**To: design. Kick-off: waiter's corkscrew**

Waiters and sommeliers want a pocket corkscrew good enough to keep for years. We will make one: a folding tool with a screw, a lever that stands on the bottle's lip, a foil knife and a crown cap lifter. It should look and feel hand-finished, with a grip that is warm to hold. Buyers also ask for a small decorative bee on its back.

**Volume:** 3,000 a year.

**Size:** folded, at most 135 mm long, 38 mm high and 16 mm thick. At most 120 g. No point or edge may catch an apron pocket.

**Bottles:** bore 18.5 mm, lip 27 to 30 mm across. Corks are 38 to 49 mm long and take 200 to 450 N to draw. Crown caps are the standard 26 mm type.

**Drawing a cork**
- A 300 N cork must need no more than 100 N at the hand.
- One pull must lift the cork at least 25 mm. The rest may be eased out by hand.
- A pull of 700 N must leave no permanent bend anywhere.
- The screw must stay by itself within 10 degrees of square to the handle while it is driven.
- The lever must not slip off the lip.

**Knife:** it stays open and shut by itself, and opens with no more than 15 N between finger and thumb.

**Duty:** about 30 bottles an evening for five years, with wet hands, wine and daily hand washing. The tools must not work loose.

**Our shop:** a cutlery works with forging, presses, sheet cutting, turning, milling, heat treatment, grinding, soldering, riveting, polishing and handle work in wood, horn and plastics. Outside firms supply castings, mouldings, formed wire, plating and standard hardware.

# The design

## What the cork asks of the handle

The handle is a lever. Its fulcrum is the lever pin at the head, the cork hangs from the worm pin, and the hand lifts the tail. Two targets pull on the distance between those pins. A short one eases the hand, a long one lifts the cork further.

With the hand 105 mm from the lever pin, a 36 mm distance needs 300 × 36 / 105 = 103 N, which is too much. At 20 mm, a 65 degree swing of the handle lifts about 2 × 20 × sin 32.5° = 21 mm, which is too little. I choose 29.7 mm. The hand then needs at most 300 × 29.7 / 104.9 = 85 N.

A two-step lever would draw a long cork fully, but it adds a joint and a second foot. The brief lets the last part be eased by hand, so one step will do.

For strength I take 470 N as the working pull, two thirds of the 700 N proof pull. The hand carries part of it. The foot gets about 72%, and I allow 80% because the lever leans: 375 N in work, 560 N at proof.

## A thin stack that holds three tools

The blade and the worm's tang lie in one slot, 2.7 mm wide, between two liners of 1.21 mm stainless 304. The grip adds 4.5 mm on each side: 2.7 + 2 × 1.21 + 2 × 4.5 = 14.1 mm.

Solid steel sides would be simple and strong. But the two scales fill about 3.8 cm³, so steel there adds some 27 g to a tool of about 105 g, and breaks the 120 g limit. I use maple scales in the middle, which are also warm to hold, and cast 304 bolsters at the ends, where the pivots need metal.

## Holding the blade and the worm

Friction joints would be the simplest, but they loosen with wear and can't favour one angle. The worm needs that: it must stand square while it is driven, then swing on as the handle tilts. So both tools get a cam and a leaf spring.

Two separate springs would each need their own anchorage. One piece of hardened stainless 420 does both jobs and also spaces the liners. One leaf runs to the tail and presses on the blade's tang. The other runs back from the head over the worm's tang. Two anchor pins clamp the middle.

The blade's tang has flats 2.7 mm from its pin and a round end of 3.5 mm radius, so it lifts its leaf by 0.8 mm between shut and open. The worm's tang is square, 2.3 mm from pin to flat, with 0.8 mm corners, and lifts its leaf by 0.62 mm. Each leaf is cut 0.5 mm further than it sits, so it presses at rest too.

The tangs are ground to 2.64 mm and the leaves to 2.56 mm. Riveting the liners onto the 2.7 mm middle therefore clamps neither. The step behind the bee gets a 0.8 mm root, because the worm's leaf stretches the spring there.

## The worm and its root

The worm is 3.2 mm wire of stainless 420: 4.75 right-hand turns, 9.8 mm across at the neck, pitch 10.4 mm. Its tang is cut from an upset head, and a round cove, 2.8 mm across its bottom, joins it to the shank.

At 700 N the metal beside the pin hole has 700 / 3.9 mm² = 180 MPa on average. The peak at the hole's edge is several times that, an estimated 840 MPa against a yield near 1350.

The coil is the weaker place. Its top turn carries 700 × 3.3 = 2310 N mm of torsion. In 3 mm wire that is 436 MPa, and so tight a coil raises it about 1.9 times on the inner skin, to 830 MPa, where the wire yields in shear at about 780. In 3.2 mm wire on the same mean radius the skin sees 2310 / 6.43 × 2.0 = 720 MPa, though the worm drives a little harder.

The coil's axis runs through the worm pin. Set 1.6 mm beside it, the coil would fold further from the belly, but the arm would grow from 3.3 to 4.9 mm and bring the skin to 1070 MPa. Instead the worm folds at 5.3 degrees to the handle's axis, which keeps the coil clear of the belly.

## A foot that stays on the lip

The lever is a cast 304 channel with 1.5 mm walls, which straddles the head and the worm's shank. Its ledge stands on the lip while a longer toe hangs outside the glass. The ledge is hooked by 5 degrees, so the foot doesn't rely on friction alone.

A bought curved spring washer, DIN 137 A, sits under each cheek. It is pressed from 0.9 to 0.6 mm, and its bow takes up wear so that the lever doesn't flop.

The lever pin is 2.4 mm nickel silver wire, which doesn't gall in the steel head. At proof it has 560 / (2 × 4.75 mm²) = 59 MPa in shear. If the head bears at its outer faces, bending gives 280 N × 1.35 mm / 1.46 mm³ = 260 MPa. Half-hard wire yields at about 400.

## Blade, cap lifter and bee

The blade is stainless 420, 58 mm from pin to point, with ten shallow scallops in its edge. Its spine stands up to about 5 mm proud of the handle's back, for finger and thumb. A hollow behind the tang forms the cap hook. A kick rests on the spring and keeps the teeth off it.

The bee is cast 304 and straddles the spring's nose.

## Making 3,000 a year

- **Bolsters, lever and bee** are investment-cast. Wax dies suit this number better than press tools, and give the domes and the curved channel directly. They ask for even walls, round corners and no undercuts.
- **Liners** are laser-cut from cold-hardened 304 sheet that yields at 350 MPa or more, and drilled. Soft sheet may take a set at 700 N. Both are alike, with the anchor holes countersunk from both faces.
- **Spring and blade** are laser-cut, hardened, then ground to thickness and on their working faces.
- **The worm** is upset and wound hot. Its cove is turned, and tang and point are milled, before it is tempered and ground.
- **Scales** are routed with a flat back, then sanded and oiled.
- **Pins** are cut from wire, except the scale pin, which is turned to leave a collar.

## Order of assembly

1. Silver-solder the bolsters on the liners, then ream the pivot holes through both. The wood comes later, away from the heat.
2. Soft-solder the bee on the spring, below the spring's tempering heat.
3. On the rear side lay the spring, scale pin, blade and worm, then the front side. Pointed slave pins cam both leaves back.
4. Drive and peen the anchor pins, and the blade and worm pins over a shim beside each tang.
5. Glue on the scales, add the spring pin, and peen it and the scale pin lightly.
6. Slide on the lever, push in the washers and peen the lever pin. Polish the pins flush.

## Check against the brief

The model still has the shorter handle. The longer one given under hand force must be worked out and drawn in before it is released.

- **Folded size:** met, about 120 × 33 × 14 mm against 135 × 38 × 16.
- **Mass:** met, about 105 g of the 120 allowed.
- **Pocket:** to be tested. The blade's edge lies in its slot. The worm's point sits just under the belly, and the tail reaches about 1 mm lower to shelter it.
- **Hand force:** missed, unless the hand is at the tail: 85 N at most for a 300 N cork, with the hand over the blade pin and pulling square to the handle. The tightest cork, 450 N, needs 127 N. A hand centred 40 mm from the tail's tip needs about 122 N for the 300 N cork, which misses the target. The tail must grow by 14 mm and the lever and worm pins close up to 28.5 mm: 300 × 28.5 / 87.1 = 98 N, at 134 mm folded. This costs a few grams, the swing must end about 2 degrees steeper, or the lift with a whole turn showing drops to 24 mm, and the blade must move out with the tail, or the longer sides bury its cap hook. So the grip's curve, the spring's middle and the shelter of the worm's point have to be worked out anew. With 2 N to spare on a guessed grip, the 98 N must still be measured in the hand.
- **Lift:** met with about half a turn left showing. The worm pin then rises from 27 to 58 mm above the lip, so 31 mm, but the point starts 45 mm deep and goes through a 38 mm cork. With a whole turn left showing the lift is about 25 mm, with nothing to spare, so that is to be tested.
- **Bore of 18.5 mm:** met, the worm is 9.8 mm across.
- **700 N without set:** to be tested. The coil's inner skin sees 720 MPa against 780. That is only 8% under an estimated yield, so the worm must still take a 700 N pull. The liners are worked hardest in a patch at the first anchor: 198 N × 40 mm over two sections of 1.21 × 10 mm gives about 200 MPa, before the hole's effect, and the longer tail makes it about 225. Their sheet yields at 350 MPa or more, but it must be checked that the soldering torch leaves it hard at the anchor. The lever's body is soft cast 304 and has no sum yet: its bending under 560 N must be worked out, also with only one cheek on the lip.
- **Screw square:** to be tested. The folded worm lies 5.3 degrees off the handle's axis and its flats are a quarter turn apart; with the leaf's settling it stands about 8 degrees off. Only an estimated 2 to 3 N at the point holds it there.
- **Foot on 27 and 30 mm lips:** to be tested.
- **Crown caps:** to be tested. The hook is part of the blade and comes free only when the knife is open, so a bare edge stands out beside the bottle. This hazard is unsolved: the hook must move to the lever, or the edge must get a guard.
- **Knife:** to be tested; an estimated 7 to 10 N opens it. It has no lock, only the spring.
- **Five years' duty:** to be tested. It means 30 × 365 × 5 = about 55,000 corks, and a 450 N one brings the coil's skin to 720 × 450 / 700 = 463 MPa, so the fatigue of coil and leaves must be worked out first. The worm's leaf is the hardest worked, at an estimated 0.48% strain. Stiffer leaves would hold the tools better but strain more. Hardened 420 can stain if it is left wet, so it must be finely polished and passivated. Oiled maple can swell with daily washing, so its sealing and glue must be settled on soaked samples.
- **Bee:** met, about 12 mm long, on the back of the head.
- **Warm grip:** met on the maple scales; the bolsters at both ends are bare steel.

One more weak spot: the lever pin's centre is only 2.8 mm from the cheek's upper edge, 1.1 hole diameters. The pull loads it toward the foot, away from that rim.

design.py (build123d, millimetres) builds the pieces and their assembly, and ends with product, the parts list, where each made piece names the folder of its shop programs. Its other words: bodies: what moves as one, the first standing still; joins: how the copies of a body hold; joints: a tree, each at 0 in the pose drawn; after: joints that move first; holds_by: the pair that keeps a setting, or hand, or load; flexible: thin and springy; stops: copies that meet at the end of a range; followers: pushed along until they touch; order: each copy with the way it comes from, and how far; show: about six seconds of the product at work; stands: false if it is held, hung or bolted down; limbs: a latch, tab or flap that bends as part of its piece; yearly: how many are made in a year; spec: the ratings, loads, sizes and flows of such a product.

FILE: design.py
"""Waiter's corkscrew, folded and lying on its side. X runs from tail to head, Y from belly to back, Z through the stack."""
import math
from functools import cache

from build123d import *


# The stack
SLOT = 2.7  # the spring, ground
TANG = SLOT - 0.06  # blade and worm, ground
LEAF = SLOT - 0.14  # the spring's leaves are ground thinner than the tangs, so that no rivet can clamp them
LINER = 1.21  # stock sheet, cold-hardened
SIDE = SLOT / 2 + LINER  # middle plane to the flat of bolsters and scales
CROWN, CROWN_FALL, DOME = 4.5, 1, 7  # height of the grip, its fall toward the head, length of the tail's dome
PLATE, PLATE_EDGE = 1.5, 1.3  # sunk plate of the head bolster
WASHER_BORE, WASHER_D, WASHER_T = 2.8, 5.5, 0.3  # curved spring washer DIN 137 A2.6, between that plate and each cheek of the lever
WASHER_GAP, WASHER_FREE = 0.6, 0.9  # its height as fitted and as sold; the bow takes up wear, solder seams and the sheet's tolerance
MIDDLE = SIDE + CROWN  # middle plane above the table

# Pins
SCALE_PIN_AT, SPRING_PIN_AT, LEVER_AT = (26.6, 24), (54.4, 18.7), (113.5, 15.7)
BLADE_AT, WORM_AT, ANCHORS_AT = (8.7, 20.4), (85.4, 6), [(49, 19.8), (64, 16)]
PIVOT, ANCHOR, RIVET = (2.9, 3, 4.2, 90), (2.9, 3, 3.7, 90), (2, 2.1, 2.6, 118)  # wire, hole, peened head, angle of its seat
LEVER_PIVOT = (2.4, 2.5, 3.3, 90)  # thinner, to leave the lever's nose a rim that bears the peening
RUN_PLAY = 0.04  # that a pivot keeps, as peened, in what turns on it
RIVET_SEAT, TAIL_SEAT = 3.7, 4.4  # heights at which the seats of the heads end, in the scale and in the tail bolster
COLLAR_D = 3  # on the scale pin: it keeps the liners apart across the blade's well

# Handle
TAIL_TIP, TAIL_SLOPE, HEAD_SLOPE = (0.4, 16.9), 21, 7
BACK = [TAIL_TIP, (1.6, 21.3), (9.6, 26.1), (21.5, 29.3), (33.5, 29.5), (47.8, 26.9), (63.6, 22.7), (76, 20.4), (90, 19.6), (108, 20.9)]
BELLY = [TAIL_TIP, (5, 14.1), (13.9, 16.3), (26.3, 18.5), (40.6, 17.6), (57.4, 14.6), (68.3, 11.3), (80, 9.2), (95, 9.4), (108, 11)]
TAIL_JOINT = [(14.3, 29.5), (15.3, 23.7), (20.8, 16.7)]  # arcs between the scale and the bolsters
HEAD_JOINT = [(62.4, 24), (66.7, 17.9), (68.4, 9.5)]
FACET = [(54, 14.9, 16.8), (70, 10.3, 15.9)]  # bevel on the scale beside the lever's foot: x, y at its bottom, y at its top
RIB = [(60, 15.6), (78.9, 14.5), (95.6, 15.6), (106.4, 19)]  # lower edge of the head bolster's rib
RIB_ROOT, RIB_EDGE = 0.6, 0.4
HEAD_TOP, HEAD_END = 18.7, 118.8
LUG_SLOPES, LUG_FLANK = (150, 27), 21  # of the worm pin's lug, toward tail and head
THROAT = [(96, 6.2), (104, 8.1), (112, 10.3), (116.6, 13.9), (HEAD_END, HEAD_TOP)]  # underside of the head

# Lever: a channel that curves about LEVER_CENTRE
LEVER_CENTRE, LEVER_R, WALL, LEVER_CORNER = (79, 82), 81.8, 1.5, 3
LEVER_IN = SIDE + PLATE + WASHER_GAP  # half the width between the cheeks
FOOT = [(62.8, -2), (68.6, 9.6), (67.9, 12.6)]  # toe and ledge: a V that seats on a bottle's lip, 27 to 30 mm across; the ledge is hooked by 5 degrees to stay there
CHEEK = [FOOT[-1], (88.4, 12.8), (102.8, 15.9), (110.9, 18.6)]
NOSE = [(119.9, 18.4), (116.1, 11.7), (107, 5)]
CHEEK_BLEND, FOOT_BLEND, CHEEK_CORNER, CHEEK_EDGE = 8, 3, 0.6, 0.5
WEB_END = 110  # beyond it the channel is open, to swing over the bee
LUG_R = LEVER_R - WALL - math.dist(LEVER_CENTRE, WORM_AT)  # the shut lever's web rests on the lug

# Blade
SHOULDER = (3.2, 6.3)  # from the pin, along and across the tail
SPINE = [(16.7, 30.4), (31, 32.9), (47.8, 31.6), (61, 26.8), (66.8, 20.7)]
FILE_CUTS, FILE_FROM, FILE_PITCH, FILE_R, FILE_DEPTH = 5, 14, 1.8, 0.7, 0.25  # thumb grip on the spine, from the shoulder
PLUNGE, PLUNGE_LEAN, GRIND_LAND, GRIND_ANGLE = (38.9, 25), -10, 0.2, 13  # flat grind, on the front only
CAM_FLAT, CAM_R, CAM_RELIEF, CAM_CORNER = 2.7, 3.5, 0.25, 0.6  # the flats fall away, so the leaf holds the blade against its stops
HOOK = [(19.5, 22.1), (22.4, 23), (20.4, 24.4), (21.6, 26.9), (28, 27.9), (34.6, 24.6)]  # lifts a 26 mm crown cap
KICK = [(36.6, 22.3), (38.3, 22.4)]  # rests on the spring, and keeps the teeth off it
EDGE, EDGE_ANGLE = [(39.6, 25.3), (53.5, 23.9), SPINE[-1]], 30
TEETH, SCALLOP_R, SCALLOP = 10, 2.3, 0.2  # radius and depth of the scallops that are form-ground into the bevel

# Worm, about its pin, with the coil toward -X
WORM_SLOPE = -5.3
WIRE = 3.2  # the bender winds only plain wire, so it is one size up to the last turn, and pointed after winding
TURNS, PITCH, COIL_R = 4.75, 10.4, (2.8, 3.3)  # mean radius at the point and at the neck
POINT_X = 71.8  # from the pin to the point; the coil's axis runs through the pin, to keep the pull's arm short
TAPER, POINT_R = 0.9, 0.15  # turns over which the wire runs out to its point
SHANK, SHANK_FLAT, NECK = 13.5, 15, (3.2, 5)  # straight length, ground length, reach of the neck's two bends
UPSET_D, UPSET, WORM_FLAT, WORM_CORNER = 4.8, 4.65, 2.3, 0.8  # square tang, cut from an upset head
TANG_BACK = 2.25  # from the pin to the back of that head
COVE_AT, COVE_R, COVE_D = 2.65, 1, 2.8  # the round root between tang and shank: from the pin, its radius, and across its bottom

# Spring
BLADE_PRELOAD, WORM_PRELOAD = 0.5, 0.5  # each leaf is cut, and drawn, so much further than it sits on its tang
BLADE_PAD, WORM_PAD = (0.15 - SHOULDER[0], 2.8), (-3, 3)  # where the leaves bear, from the pins; the open blade's shoulder meets its leaf's end
BLADE_LEAF_TIP, WORM_LEAF_TIP, LEAF_CORNER = 1.9, 1.3, 0.7
BLADE_LEAF_TOP, BLADE_LEAF_UNDER = [(19, 21.4), (27, 22.2), KICK[0], (46, 22.7)], [(37, 17.6), (27, 18.7), (19, 18.5)]
WORM_LEAF_TOP, WORM_LEAF_UNDER = [(99, 10.1), (108.5, 12.9)], [(99, 7.6), (108.5, 9.3), (121, 12)]
BLADE_WELL, WORM_WELL = [(54.4, 22.2), (65.5, 19.2), (68.8, 21.5)], [(107.6, 15.8), (81, 13.5)]  # the slit over the worm's leaf ends in a wide round, to spare its root
LEAF_ZONES = [((0, 10), (46, 25)), ((80, 5), (110, 13.3))]  # corners of the zones that bend, and are ground to LEAF
NOSE_ROOT = 0.8  # radius in the step behind the bee, where the worm's leaf stretches the spine
SHANK_REST = (-10, -25)  # from the worm pin: the shut worm's shank lies on the spring here

# Bee
BEE = [(107.2, 5.8, 2.2), (112, 6.4, 2.6), (119, 5.8, 2.2)]  # x, width and height of its sections
BEE_Y, BEE_NECK, NECK_R, NECK_WIRE, NECK_DEPTH = HEAD_TOP + 0.1, 114.5, 4.2, 0.5, 0.3  # groove between head and wings
SADDLE, SOLDER = 0.8, 0.05  # it straddles the spring's nose

BLADE_FRAME = Plane(BLADE_AT).rotated((0, 0, TAIL_SLOPE))
WORM_FRAME = Plane(WORM_AT).rotated((0, 0, WORM_SLOPE))
GRIND_FRAME = Plane(PLUNGE).rotated((0, 0, PLUNGE_LEAN))
at_blade, at_worm = BLADE_FRAME.from_local_coords, WORM_FRAME.from_local_coords
FROM_LEFT, FROM_RIGHT = (Align.MIN, Align.CENTER), (Align.MAX, Align.CENTER)


def heading(angle):
    return Vector(1, 0).rotate(Axis.Z, angle)


def fair(points, start, end):
    """A smooth line through the points, with its slopes at both ends."""
    return Edge.make_spline([Vector(p) for p in points], [heading(start), heading(end)], scale=False)


def beside(line, share, left):
    return line @ share + (line % share).rotate(Axis.Z, 90) * left


def nearest(shapes, *points):
    return [shapes.sort_by_distance(point)[0] for point in points]


def grip_lines():
    """Belly and back, each from the tip of the tail to the head."""
    return fair(BELLY, TAIL_SLOPE - 90, HEAD_SLOPE), fair(BACK, TAIL_SLOPE + 90, HEAD_SLOPE)


def arch(width, height):
    """Section of the grip and of the bee."""
    with BuildSketch() as section:
        with BuildLine():
            bow = Bezier((-width / 2, 0), (-width / 2, height * 4 / 3), (width / 2, height * 4 / 3), (width / 2, 0))
            Line(bow @ 1, bow @ 0)
        make_face()
    return section.sketch


@cache
def crown(sections=48):
    """The one contour that bolsters and scale share."""
    belly, back = grip_lines()
    with BuildPart() as body:
        for k in range(sections):
            share = (k + 0.25) / (sections - 0.75)
            across, centre = back @ share - belly @ share, (back @ share + belly @ share) / 2
            dome = min((centre - Vector(TAIL_TIP)).length / DOME, 1)
            height = (CROWN - CROWN_FALL * max(2 * share - 1, 0) ** 2) * math.sqrt(dome * (2 - dome))
            with BuildSketch(Plane(centre, across, across.cross(Vector(0, 0, 1)))):
                add(arch(across.length, height))
        loft()
    return body.part


def beyond(joint):
    """All that lies on the head's side of a joint."""
    with BuildPart() as zone:
        with BuildSketch():
            with BuildLine():
                ThreePointArc(joint)
                Polyline(joint[-1], (joint[-1][0], -5), (130, -5), (130, 35), (joint[0][0], 35), joint[0])
            make_face()
        extrude(amount=2 * CROWN, both=True)
    return zone.part


def head_outline():
    """The head's plate, with the lug of the worm pin."""
    left, right = Vector(WORM_AT) + heading(LUG_SLOPES[0] + 90) * LUG_R, Vector(WORM_AT) + heading(LUG_SLOPES[1] - 90) * LUG_R
    root = left + heading(LUG_SLOPES[0]) * LUG_FLANK
    with BuildSketch() as plate:
        with BuildLine():
            Line(root, left)
            RadiusArc(left, right, -LUG_R)
            add(fair([right, *THROAT], LUG_SLOPES[1], 80))
            Polyline(THROAT[-1], (root.X, HEAD_TOP), root)
        make_face()
    return plate.sketch


@cache
def liner_outline():
    with BuildSketch() as outline:
        with BuildLine():
            add(grip_lines())
            Line(BELLY[-1], BACK[-1])
        make_face()
        with Locations(RIB[-1]):
            Rectangle(10, 30, align=FROM_LEFT, mode=Mode.SUBTRACT)
        add(head_outline())
    return outline.sketch


def countersink(at, pin, top):
    """A pin's hole, with the cone that its head fills up to the height top."""
    _, hole, head, angle = pin
    depth = (head - hole) / 2 / math.tan(math.radians(angle / 2))
    with BuildPart() as cutter:
        with BuildSketch(Plane.XZ):
            Polygon((0, 0), (hole / 2, 0), (hole / 2, top - depth), (head / 2, top), (head / 2, top + 2), (0, top + 2), align=None)
        revolve(axis=Axis.Z)
    return cutter.part.moved(Location(at))


def make_liner():
    """The anchors' holes are countersunk from both faces, so that one liner serves on either side."""
    seats = [countersink(at, ANCHOR, LINER / 2) for at in ANCHORS_AT]
    with BuildPart() as liner:
        extrude(liner_outline(), LINER / 2, both=True)
        for places, pin in (([BLADE_AT, WORM_AT], PIVOT), ([LEVER_AT], LEVER_PIVOT), ([SCALE_PIN_AT, SPRING_PIN_AT], RIVET)):
            with Locations(places):
                Hole(pin[1] / 2)
        add(seats + [seat.mirror(Plane.XY) for seat in seats], mode=Mode.SUBTRACT)
    return liner.part


def tail_casting():
    with BuildPart() as casting:
        add(crown())
        add(beyond(TAIL_JOINT), mode=Mode.SUBTRACT)
    return casting.part


def make_front_tail_bolster():
    with BuildPart() as bolster:
        add(tail_casting())
        add(countersink(BLADE_AT, PIVOT, TAIL_SEAT), mode=Mode.SUBTRACT)
    return bolster.part


def head_casting():
    with BuildPart() as rib:
        add(crown())
        with BuildSketch(Plane.XY.offset(-1)):
            with BuildLine():
                Spline(RIB)
                Polyline(RIB[-1], (RIB[-1][0], 30), (RIB[0][0], 30), RIB[0])
            make_face()
        extrude(amount=2 * CROWN, mode=Mode.INTERSECT)
    with BuildPart() as casting:
        extrude(head_outline(), PLATE, dir=(0, 0, 1))
        fillet(nearest(casting.edges().group_by(Axis.Z)[-1], WORM_AT, THROAT[1], FOOT[1]), PLATE_EDGE)
        add(rib.part)
        fillet(nearest(casting.edges(), (*RIB[2], PLATE)), RIB_ROOT)
        fillet(nearest(casting.edges(), (*RIB[2], CROWN)), RIB_EDGE)
        add(beyond(HEAD_JOINT), mode=Mode.INTERSECT)
    return casting.part


def make_front_head_bolster():
    with BuildPart() as bolster:
        add(head_casting())
        add(countersink(WORM_AT, PIVOT, PLATE), mode=Mode.SUBTRACT)
        with Locations(LEVER_AT):
            Hole(LEVER_PIVOT[1] / 2)
    return bolster.part


def make_front_scale():
    with BuildPart() as wood:
        add(crown())
        add(beyond(TAIL_JOINT), mode=Mode.INTERSECT)
        add(beyond(HEAD_JOINT), mode=Mode.SUBTRACT)
        for x, bottom, top in FACET:
            with BuildSketch(Plane.YZ.offset(x)):
                Polygon((bottom, -0.5), (top, CROWN + 0.5), (0, CROWN + 0.5), align=None)
        loft(mode=Mode.SUBTRACT)
        add([countersink(at, RIVET, RIVET_SEAT) for at in (SCALE_PIN_AT, SPRING_PIN_AT)], mode=Mode.SUBTRACT)
    return wood.part


def make_rear_tail_bolster():
    return make_front_tail_bolster().mirror(Plane.XY)


def make_rear_head_bolster():
    return make_front_head_bolster().mirror(Plane.XY)


def make_rear_scale():
    return make_front_scale().mirror(Plane.XY)


def leaf_pads():
    """The faces with which the two leaves press on the tangs."""
    return [at_blade((u, BLADE_PRELOAD - CAM_FLAT)) for u in BLADE_PAD], [at_worm((u, WORM_FLAT - WORM_PRELOAD)) for u in WORM_PAD]


def spring_outline():
    """A leaf under the blade's tang, a pinned middle, the head's spine, and a leaf that runs back from the head over the worm's tang."""
    blade_pad, worm_pad = leaf_pads()
    blade_tip, worm_tip = blade_pad[0] - BLADE_FRAME.y_dir * BLADE_LEAF_TIP, worm_pad[0] + WORM_FRAME.y_dir * WORM_LEAF_TIP
    rest = [at_worm((u, WIRE / 2)) for u in SHANK_REST]
    with BuildSketch() as outline:
        with BuildLine():
            Polyline(blade_tip, *blade_pad)
            well = add(fair([blade_pad[1], *BLADE_LEAF_TOP, *BLADE_WELL[:2]], TAIL_SLOPE, -18)).edge()
            TangentArc(BLADE_WELL[1:], tangent=well % 1)
            Polyline(BLADE_WELL[-1], (BLADE_WELL[-1][0], 25), (WORM_LEAF_UNDER[-1][0], 25), WORM_LEAF_UNDER[-1])
            add(fair([worm_pad[1], *WORM_LEAF_UNDER], WORM_SLOPE, 10))
            Polyline(worm_pad[1], worm_pad[0], worm_tip)
            leaf = add(fair([worm_tip, *WORM_LEAF_TOP], WORM_SLOPE, 15)).edge()
            TangentArc(leaf @ 1, WORM_WELL[0], tangent=leaf % 1)
            well = Line(WORM_WELL)
            TangentArc(well @ 1, rest[0], tangent=well % 1)
            Polyline(*rest, BLADE_LEAF_UNDER[0])
            Spline(*BLADE_LEAF_UNDER, blade_tip)
        make_face()
        fillet(nearest(outline.vertices(), blade_pad[0]), LEAF_CORNER)
        add(liner_outline(), mode=Mode.INTERSECT)  # flush with belly and back
        with Locations((RIB[-1][0], HEAD_TOP)):  # the nose that carries the bee
            Rectangle(HEAD_END - RIB[-1][0], BEE_Y + SADDLE - SOLDER - HEAD_TOP, align=Align.MIN)
        fillet(nearest(outline.vertices(), (RIB[-1][0], BEE_Y + SADDLE)), NOSE_ROOT)
    return outline.sketch


def make_spring():
    with BuildPart() as spring:
        extrude(spring_outline(), SLOT / 2, both=True)
        for places, pin in ((ANCHORS_AT, ANCHOR), ([SPRING_PIN_AT], RIVET), ([LEVER_AT], LEVER_PIVOT)):
            with Locations(places):
                Hole(pin[1] / 2)
        for (x0, y0), (x1, y1) in LEAF_ZONES:
            with Locations([(x0, y0, side * SLOT / 2) for side in (1, -1)]):
                Box(x1 - x0, y1 - y0, SLOT - LEAF, align=(Align.MIN, Align.MIN, Align.CENTER), mode=Mode.SUBTRACT)
    return spring.part


def bee_casting():
    with BuildPart() as casting:
        for x, width, height in BEE:
            with BuildSketch(Plane((x, BEE_Y), (0, 0, -1), (1, 0, 0))):
                add(arch(width, height))
        loft()
        with Locations((BEE_NECK, BEE_Y + BEE[1][2] - NECK_DEPTH + NECK_WIRE - NECK_R)):
            Torus(NECK_R, NECK_WIRE, rotation=(0, 90, 0), mode=Mode.SUBTRACT)
    return casting.part


def make_bee():
    with BuildPart() as bee:
        add(bee_casting())
        with Locations((BEE[1][0], BEE_Y)):
            Box(20, 2 * SADDLE, SLOT + 2 * SOLDER, mode=Mode.SUBTRACT)
    return bee.part


def cutting_edge():
    return Edge.make_three_point_arc(*EDGE)


def scallops():
    """A frame for each scallop, on the edge: X along it, Y into the metal, and Z up the bevel."""
    edge = cutting_edge().moved(Location((0, 0, -TANG / 2)))
    shares = [(k + 2) / (TEETH + 3) for k in range(TEETH)]
    return [Plane(edge @ share, edge % share, (0, 0, 1)).location * Rotation(EDGE_ANGLE - 90, 0, 0) for share in shares]


def cam_flats():
    """The flats of the blade's tang, for shut and for open, each with the metal on its right."""
    heel = -math.sqrt(CAM_R**2 - CAM_FLAT**2)
    return [Vector(HOOK[0]), at_blade((heel, -CAM_FLAT))], [at_blade((heel, CAM_FLAT)), at_blade((SHOULDER[0], CAM_FLAT - CAM_RELIEF))]


def blade_outline():
    shut, opened = cam_flats()
    edge, choil = cutting_edge(), (KICK[1][0], EDGE[0][1])
    with BuildSketch() as outline:
        with BuildLine():
            Polyline(HOOK[1], *shut)
            ThreePointArc(shut[1], at_blade((-CAM_R, 0)), opened[0])
            Polyline(*opened, at_blade(SHOULDER))
            spine = Spline(at_blade(SHOULDER), *SPINE).edge()
            add(edge)
            Polyline(EDGE[0], choil, *KICK[::-1])
            Spline(*HOOK[1:], KICK[0])
        make_face()
        fillet(nearest(outline.vertices(), shut[1], *opened, choil), CAM_CORNER)
        with Locations([beside(spine, (FILE_FROM + k * FILE_PITCH) / spine.length, FILE_R - FILE_DEPTH) for k in range(FILE_CUTS)]):
            Circle(FILE_R, mode=Mode.SUBTRACT)
    return outline.sketch


def make_blade():
    centre = cutting_edge().arc_center
    radial = (Vector(EDGE[0]) - centre).normalized()
    with BuildPart() as blade:
        extrude(blade_outline(), TANG / 2, both=True)
        with Locations(BLADE_AT):
            Hole(PIVOT[1] / 2)
        with BuildSketch(Plane((*PLUNGE, GRIND_LAND - TANG / 2), GRIND_FRAME.y_dir, GRIND_FRAME.x_dir)):  # flat grind, from the plunge to the point
            Polygon((0, 0), heading(GRIND_ANGLE) * 15, (0, 5), align=None)
        extrude(amount=32, mode=Mode.SUBTRACT)
        with BuildSketch(Plane((*EDGE[0], -TANG / 2), radial, radial.rotate(Axis.Z, -90))):  # bevel of the teeth
            Polygon(-heading(EDGE_ANGLE), heading(EDGE_ANGLE) * 6, (-1, 3), align=None)
        revolve(axis=Axis(centre, (0, 0, -1)), revolution_arc=20, mode=Mode.SUBTRACT)
        with Locations(scallops()), Locations((0, SCALLOP - SCALLOP_R)):
            Cylinder(SCALLOP_R, 8, mode=Mode.SUBTRACT)
    return blade.part


def coil_point(turn):
    """The wire's centre, so many turns back from the point, which lies toward the tail. The coil is right-handed and a little conical."""
    radius = COIL_R[0] + (COIL_R[1] - COIL_R[0]) * turn / TURNS
    return Vector(PITCH * turn - POINT_X, radius * math.cos(math.tau * turn), radius * math.sin(math.tau * turn))


def coil_way(turn):
    return (coil_point(turn - 0.001) - coil_point(turn + 0.001)).normalized()


def wire_radius(turn):
    left = min(turn / TAPER, 1)
    return POINT_R + (WIRE / 2 - POINT_R) * left * (2 - left)


def neck():
    """The S-bend from the shank into the coil."""
    start, end = Vector(-SHANK, 0), coil_point(TURNS)
    return Edge.make_bezier(start, start - Vector(NECK[0], 0), end - coil_way(TURNS) * NECK[1], end)

def make_worm():
    sections = [(neck() @ (k / 8), neck() % (k / 8), WIRE / 2) for k in range(8)]
    sections += [(coil_point(k / 12), coil_way(k / 12), wire_radius(k / 12)) for k in range(round(TURNS * 12), -1, -1)]
    seam = Vector(0, 1, 0)
    with BuildPart() as tang:
        with BuildSketch():  # the cam: a flat side for shut, a flat end for square
            with Locations((WORM_FLAT, 0)):
                cam = Rectangle(WORM_FLAT + TANG_BACK, 2 * WORM_FLAT, align=FROM_RIGHT)
            fillet(cam.vertices().group_by(Axis.X)[-1], WORM_CORNER)
        extrude(amount=UPSET_D / 2, both=True)
        Cylinder(UPSET_D / 2, 2 * UPSET, rotation=(0, 90, 0), mode=Mode.INTERSECT)
    with BuildPart() as worm:
        for centre, way, radius in sections:
            seam -= way * seam.dot(way)
            with BuildSketch(Plane(centre, seam, way)):
                Circle(radius)
        loft()
        with BuildSketch(Plane.YZ):
            Circle(WIRE / 2)
        extrude(amount=-SHANK)
        add(tang.part)
        with Locations((-COVE_AT, 0)):
            Torus(COVE_D / 2 + COVE_R, COVE_R, rotation=(0, 90, 0), mode=Mode.SUBTRACT)
        with Locations([(0, 0, side * (TANG / 2 + 1)) for side in (1, -1)]):  # flats that run between the liners
            Box(2 * SHANK_FLAT, 2 * UPSET_D, 2, mode=Mode.SUBTRACT)
        Hole(PIVOT[1] / 2)
    return worm.part

def channel(inset):
    """The lever's curved channel, filled, so far inside its skin."""
    with BuildPart() as solid:
        with BuildSketch(Plane(LEVER_CENTRE, heading(-110), heading(-200))):
            with Locations((LEVER_R - inset, 0)):
                RectangleRounded(35, 2 * (LEVER_IN + WALL - inset), LEVER_CORNER - inset, align=FROM_RIGHT)
        revolve(axis=Axis(LEVER_CENTRE, (0, 0, 1)), revolution_arc=60)
    return solid.part


def lever_outline():
    with BuildSketch() as outline:
        with BuildLine():
            Polyline(NOSE[-1], (NOSE[-1][0], FOOT[0][1]), *FOOT)
            Spline(CHEEK)
            Line(CHEEK[-1], NOSE[0])
            ThreePointArc(NOSE)
        make_face()
        fillet(nearest(outline.vertices(), CHEEK[-1]), CHEEK_BLEND)
        fillet(nearest(outline.vertices(), NOSE[0], FOOT[2]), CHEEK_CORNER)
        fillet(nearest(outline.vertices(), FOOT[1]), FOOT_BLEND)
    return outline.sketch


def lever_casting():
    with BuildPart() as casting:
        add(channel(0))
        add(channel(WALL), mode=Mode.SUBTRACT)
        extrude(lever_outline().moved(Location((0, 0, -10))), 20, mode=Mode.INTERSECT)
        with Locations((WEB_END, LEVER_AT[1])):
            Box(20, 30, 2 * LEVER_IN, align=(*FROM_LEFT, Align.CENTER), mode=Mode.SUBTRACT)
        cheeks = casting.faces().sort_by(Axis.Z)
        fillet((cheeks[0].edges() + cheeks[-1].edges()).filter_by(lambda edge: edge.center().Y > FOOT[2][1] - CHEEK_CORNER), CHEEK_EDGE)
    return casting.part


def make_lever():
    seat = countersink(LEVER_AT, LEVER_PIVOT, LEVER_IN + WALL)
    with BuildPart() as lever:
        add(lever_casting())
        add([seat, seat.mirror(Plane.XY)], mode=Mode.SUBTRACT)
    return lever.part


def make_lever_washer():
    bow = WASHER_GAP - WASHER_T
    with BuildPart() as washer:
        with BuildSketch(Plane.XZ):
            with BuildLine():
                under, over = (ThreePointArc((-WASHER_D, z + 4 * bow), (0, z), (WASHER_D, z + 4 * bow)) for z in (0, WASHER_T))
                Line(under @ 0, over @ 0)
                Line(under @ 1, over @ 1)
            make_face()
        extrude(amount=WASHER_D, both=True)
        Cylinder(WASHER_D / 2, 2 * WASHER_FREE, mode=Mode.INTERSECT)
        Hole(WASHER_BORE / 2)
    return washer.part


def peened(pin, top, running=0, in_grip_at=None):
    """A pin as riveted: it has swollen to fill its holes and countersinks, but for the running width, and is polished flush with the face at top, or with the grip."""
    _, hole, head, _ = pin
    with BuildPart() as rivet:
        add(countersink((0, 0), pin, top))
        if in_grip_at:
            with BuildPart(mode=Mode.INTERSECT):
                add(crown().moved(Location((-in_grip_at[0], -in_grip_at[1], SIDE))))
                Box(2 * head, 2 * head, 2 * SIDE)
        else:
            split(bisect_by=Plane.XY.offset(top), keep=Keep.BOTTOM)
        mirror(about=Plane.XY)
        if running:
            Cylinder(head / 2, running, mode=Mode.SUBTRACT)
            Cylinder((hole - RUN_PLAY) / 2, running)
    return rivet.part


def make_blade_pin():
    return peened(PIVOT, SIDE + TAIL_SEAT, SLOT, BLADE_AT)


def make_worm_pin():
    return peened(PIVOT, SIDE + PLATE, SLOT)


def make_lever_pin():
    return peened(LEVER_PIVOT, LEVER_IN + WALL, 2 * LEVER_IN)


def make_anchor_pin():
    return peened(ANCHOR, SIDE)


def make_scale_pin():
    with BuildPart() as pin:
        add(peened(RIVET, SIDE + RIVET_SEAT, in_grip_at=SCALE_PIN_AT))
        Cylinder(COLLAR_D / 2, SLOT)
    return pin.part


def make_spring_pin():
    return peened(RIVET, SIDE + RIVET_SEAT, in_grip_at=SPRING_PIN_AT)


if __name__ == "__main__":
    liner, anchor, washer = make_liner(), make_anchor_pin(), make_lever_washer()
    middle, front, rear = (Location((0, 0, MIDDLE + z)) for z in (0, SIDE, -SIDE))
    assembly = Compound(children=[
        rear * Location((0, 0, LINER / 2)) * liner,  # Liner-1
        front * Location((0, 0, -LINER / 2)) * liner,  # Liner-2
        rear * make_rear_tail_bolster(),  # Rear tail bolster-1
        rear * make_rear_head_bolster(),  # Rear head bolster-1
        rear * make_rear_scale(),  # Rear scale-1
        front * make_front_tail_bolster(),  # Front tail bolster-1
        front * make_front_head_bolster(),  # Front head bolster-1
        front * make_front_scale(),  # Front scale-1
        middle * make_spring(),  # Spring-1
        middle * make_bee(),  # Bee-1
        middle * make_blade(),  # Blade-1
        middle * WORM_FRAME.location * make_worm(),  # Worm-1
        middle * make_lever(),  # Lever-1
        Location((*BLADE_AT, MIDDLE)) * make_blade_pin(),  # Blade pin-1
        Location((*WORM_AT, MIDDLE)) * make_worm_pin(),  # Worm pin-1
        Location((*LEVER_AT, MIDDLE)) * make_lever_pin(),  # Lever pin-1
        Location((*SCALE_PIN_AT, MIDDLE)) * make_scale_pin(),  # Scale pin-1
        Location((*SPRING_PIN_AT, MIDDLE)) * make_spring_pin(),  # Spring pin-1
        *[Location((*at, MIDDLE)) * anchor for at in ANCHORS_AT],  # Anchor pin
        *[Location((*LEVER_AT, MIDDLE), (turn, 0, 0)) * Location((0, 0, SIDE + PLATE)) * washer for turn in (180, 0)],  # Lever washer
    ])

UP, DOWN = [0, 0, 1], [0, 0, -1]
BLADE_OPEN, WORM_OPEN, LEVER_OPEN, LEVER_CLEAR = 177.5, 182, 251.5, 170
SIDES = [("Rear", "Liner-1", DOWN), ("Front", "Liner-2", UP)]
ANCHORS = ["Anchor pin-1", "Anchor pin-2"]


def made(names, material, finish="brushed stainless steel", **more):
    return {name: {"folder": name.lower().replace(" ", "_"), "material": material, "finish": finish, **more} for name in names}


product = {
    "name": "Waiter's corkscrew",
    "yearly": 3000,
    "pieces": {
        **made(["Front tail bolster", "Rear tail bolster", "Front head bolster", "Rear head bolster", "Liner", "Bee", "Lever"], "stainless steel 304"),
        **made(["Blade pin", "Worm pin", "Anchor pin"], "stainless steel 304", set=True),
        **made(["Lever pin", "Scale pin", "Spring pin"], "nickel silver", "brushed nickel silver", set=True),  # it doesn't gall in the head, and is soft enough to peen in wood
        **made(["Spring", "Blade", "Worm"], "stainless steel 420"),  # hardened
        **made(["Front scale", "Rear scale"], "maple", "maple"),
        "Lever washer": {"bought": f"curved spring washer DIN 137 A, {WASHER_BORE} x {WASHER_D} x {WASHER_T}, free height {WASHER_FREE}", "material": "phosphor bronze", "finish": "bronze", "flexible": True},
    },
    "bodies": {"handle": ["Liner-1"], "blade": ["Blade-1"], "worm": ["Worm-1"], "lever": ["Lever-1", "Lever pin-1"]},
    "joins": [
        *([f"{side} {end} bolster-1", liner, "solder"] for side, liner, _ in SIDES for end in ("tail", "head")),  # cadmium-free silver solder, by torch, in a jig that holds the outlines flush; like steels, so the side stays flat
        *([f"{side} scale-1", liner, "glue"] for side, liner, _ in SIDES),
        *([pin, liner, "stake"] for _, liner, _ in SIDES for pin in ANCHORS),  # they clamp the liners on the spring's middle, steel on steel
        *([pin, f"{side} {end} bolster-1", "stake"] for side, _, _ in SIDES for pin, end in (("Blade pin-1", "tail"), ("Worm pin-1", "head"))),  # peened with a shim beside the tang
        *([pin, f"{side} scale-1", "stake"] for side, _, _ in SIDES for pin in ("Scale pin-1", "Spring pin-1")),  # peened lightly: they hold only the wood
        ["Lever pin-1", "Lever-1", "stake"],
        ["Bee-1", "Spring-1", "solder"],  # soft tin-silver solder, below the spring's tempering heat; the bee carries no load
    ],
    "joints": [
        {"name": "blade", "type": "hinge", "on": "handle", "moves": "blade", "at": [*BLADE_AT, MIDDLE], "axis": UP, "range": [0, BLADE_OPEN], "holds_by": ["blade leaf", "Blade-1"]},
        {"name": "lever", "type": "hinge", "on": "handle", "moves": "lever", "at": [*LEVER_AT, MIDDLE], "axis": UP, "range": [0, LEVER_OPEN], "holds_by": ["Lever washer-2", "Lever-1"]},
        {"name": "worm", "type": "hinge", "on": "handle", "moves": "worm", "at": [*WORM_AT, MIDDLE], "axis": UP, "range": [0, WORM_OPEN], "after": {"lever": LEVER_CLEAR}, "holds_by": ["worm leaf", "Worm-1"]},
    ],
    "limbs": [
        {"name": name, "of": "Spring-1", "box": [[*low, -SLOT], [*high, SLOT]], "at": [high[0], root_y, 0], "axis": axis, "range": [0, most]}
        for (low, high), (name, root_y, axis, most) in zip(LEAF_ZONES, [("blade leaf", 19.8, UP, 2.2), ("worm leaf", 11.5, DOWN, 2.7)])
    ],
    "followers": [
        {"joint": "blade leaf", "between": ["blade leaf", "Blade-1"], "toward": -1},
        {"joint": "worm leaf", "between": ["worm leaf", "Worm-1"], "toward": -1},
    ],
    "stops": [
        {"joint": "blade", "at": 0, "between": ["Blade-1", "blade leaf"]},
        {"joint": "blade", "at": BLADE_OPEN, "between": ["Blade-1", "blade leaf"]},
        {"joint": "worm", "at": 0, "between": ["Worm-1", "Spring-1"]},
        {"joint": "worm", "at": WORM_OPEN, "between": ["Worm-1", "Liner-1"]},
        {"joint": "lever", "at": 0, "between": ["Lever-1", "Liner-1"]},
        {"joint": "lever", "at": LEVER_OPEN, "between": ["Lever-1", "Front head bolster-1"]},
    ],
    "order": [  # the stack is built on pointed slave pins, which cam both leaves back; each rivet pushes its slave out, and the steel is brushed last
        *({"group": side, "steps": [{"put": [liner]}, {"put": [f"{side} tail bolster-1", f"{side} head bolster-1"], "from": way, "travel": 10}]} for side, liner, way in SIDES),
        {"group": "spring", "steps": [{"put": ["Spring-1"]}, {"put": ["Bee-1"], "from": [0, 1, 0], "travel": 20}]},
        {"put": ["@Rear"]},
        *({"put": pieces, "from": UP, "travel": 20} for pieces in (["@spring"], ["Scale pin-1"], ["Blade-1"], ["Worm-1"], ["@Front"], ANCHORS, ["Blade pin-1", "Worm pin-1"])),
        *({"put": [f"{side} scale-1"], "from": way, "travel": 10} for side, _, way in SIDES),
        {"put": ["Spring pin-1"], "from": UP, "travel": 20},
        {"put": ["Lever-1"], "from": [0, -1, 0], "travel": 30},
        {"put": ["Lever washer-1", "Lever washer-2"], "from": [0, 1, 0], "travel": 15},
        {"put": ["Lever pin-1"], "from": UP, "travel": 20},
    ],
    "show": [
        {"move": {"blade": BLADE_OPEN}, "seconds": 1},  # cut the foil
        {"move": {"blade": 0}, "seconds": 0.7},
        {"move": {"lever": LEVER_CLEAR}, "seconds": 0.8},
        {"move": {"worm": 90}, "seconds": 0.8},  # screw it in
        {"move": {"lever": 54, "worm": 80}, "seconds": 0.8},  # foot on the lip
        {"move": {"lever": 116, "worm": 145}, "seconds": 1.2},  # draw the cork by 31 mm
        {"move": {"worm": 0}, "seconds": 0.7},
        {"move": {"lever": 0}, "seconds": 0.6},
    ],
    "stands": False,
    "spec": {
        "size": [120, 33, 14],
        "grams": 105,
        "loads": [
            {"on": "Worm-1", "newtons": 470, "way": list(-WORM_FRAME.x_dir), "at": list(at_worm(coil_point(3)) + Vector(0, 0, MIDDLE))},
            {"on": "Lever-1", "newtons": 375, "way": list((Vector(LEVER_AT) - Vector(FOOT[1])).normalized()), "at": [*FOOT[1], MIDDLE + LEVER_IN + WALL / 2]},
        ],
    },
}
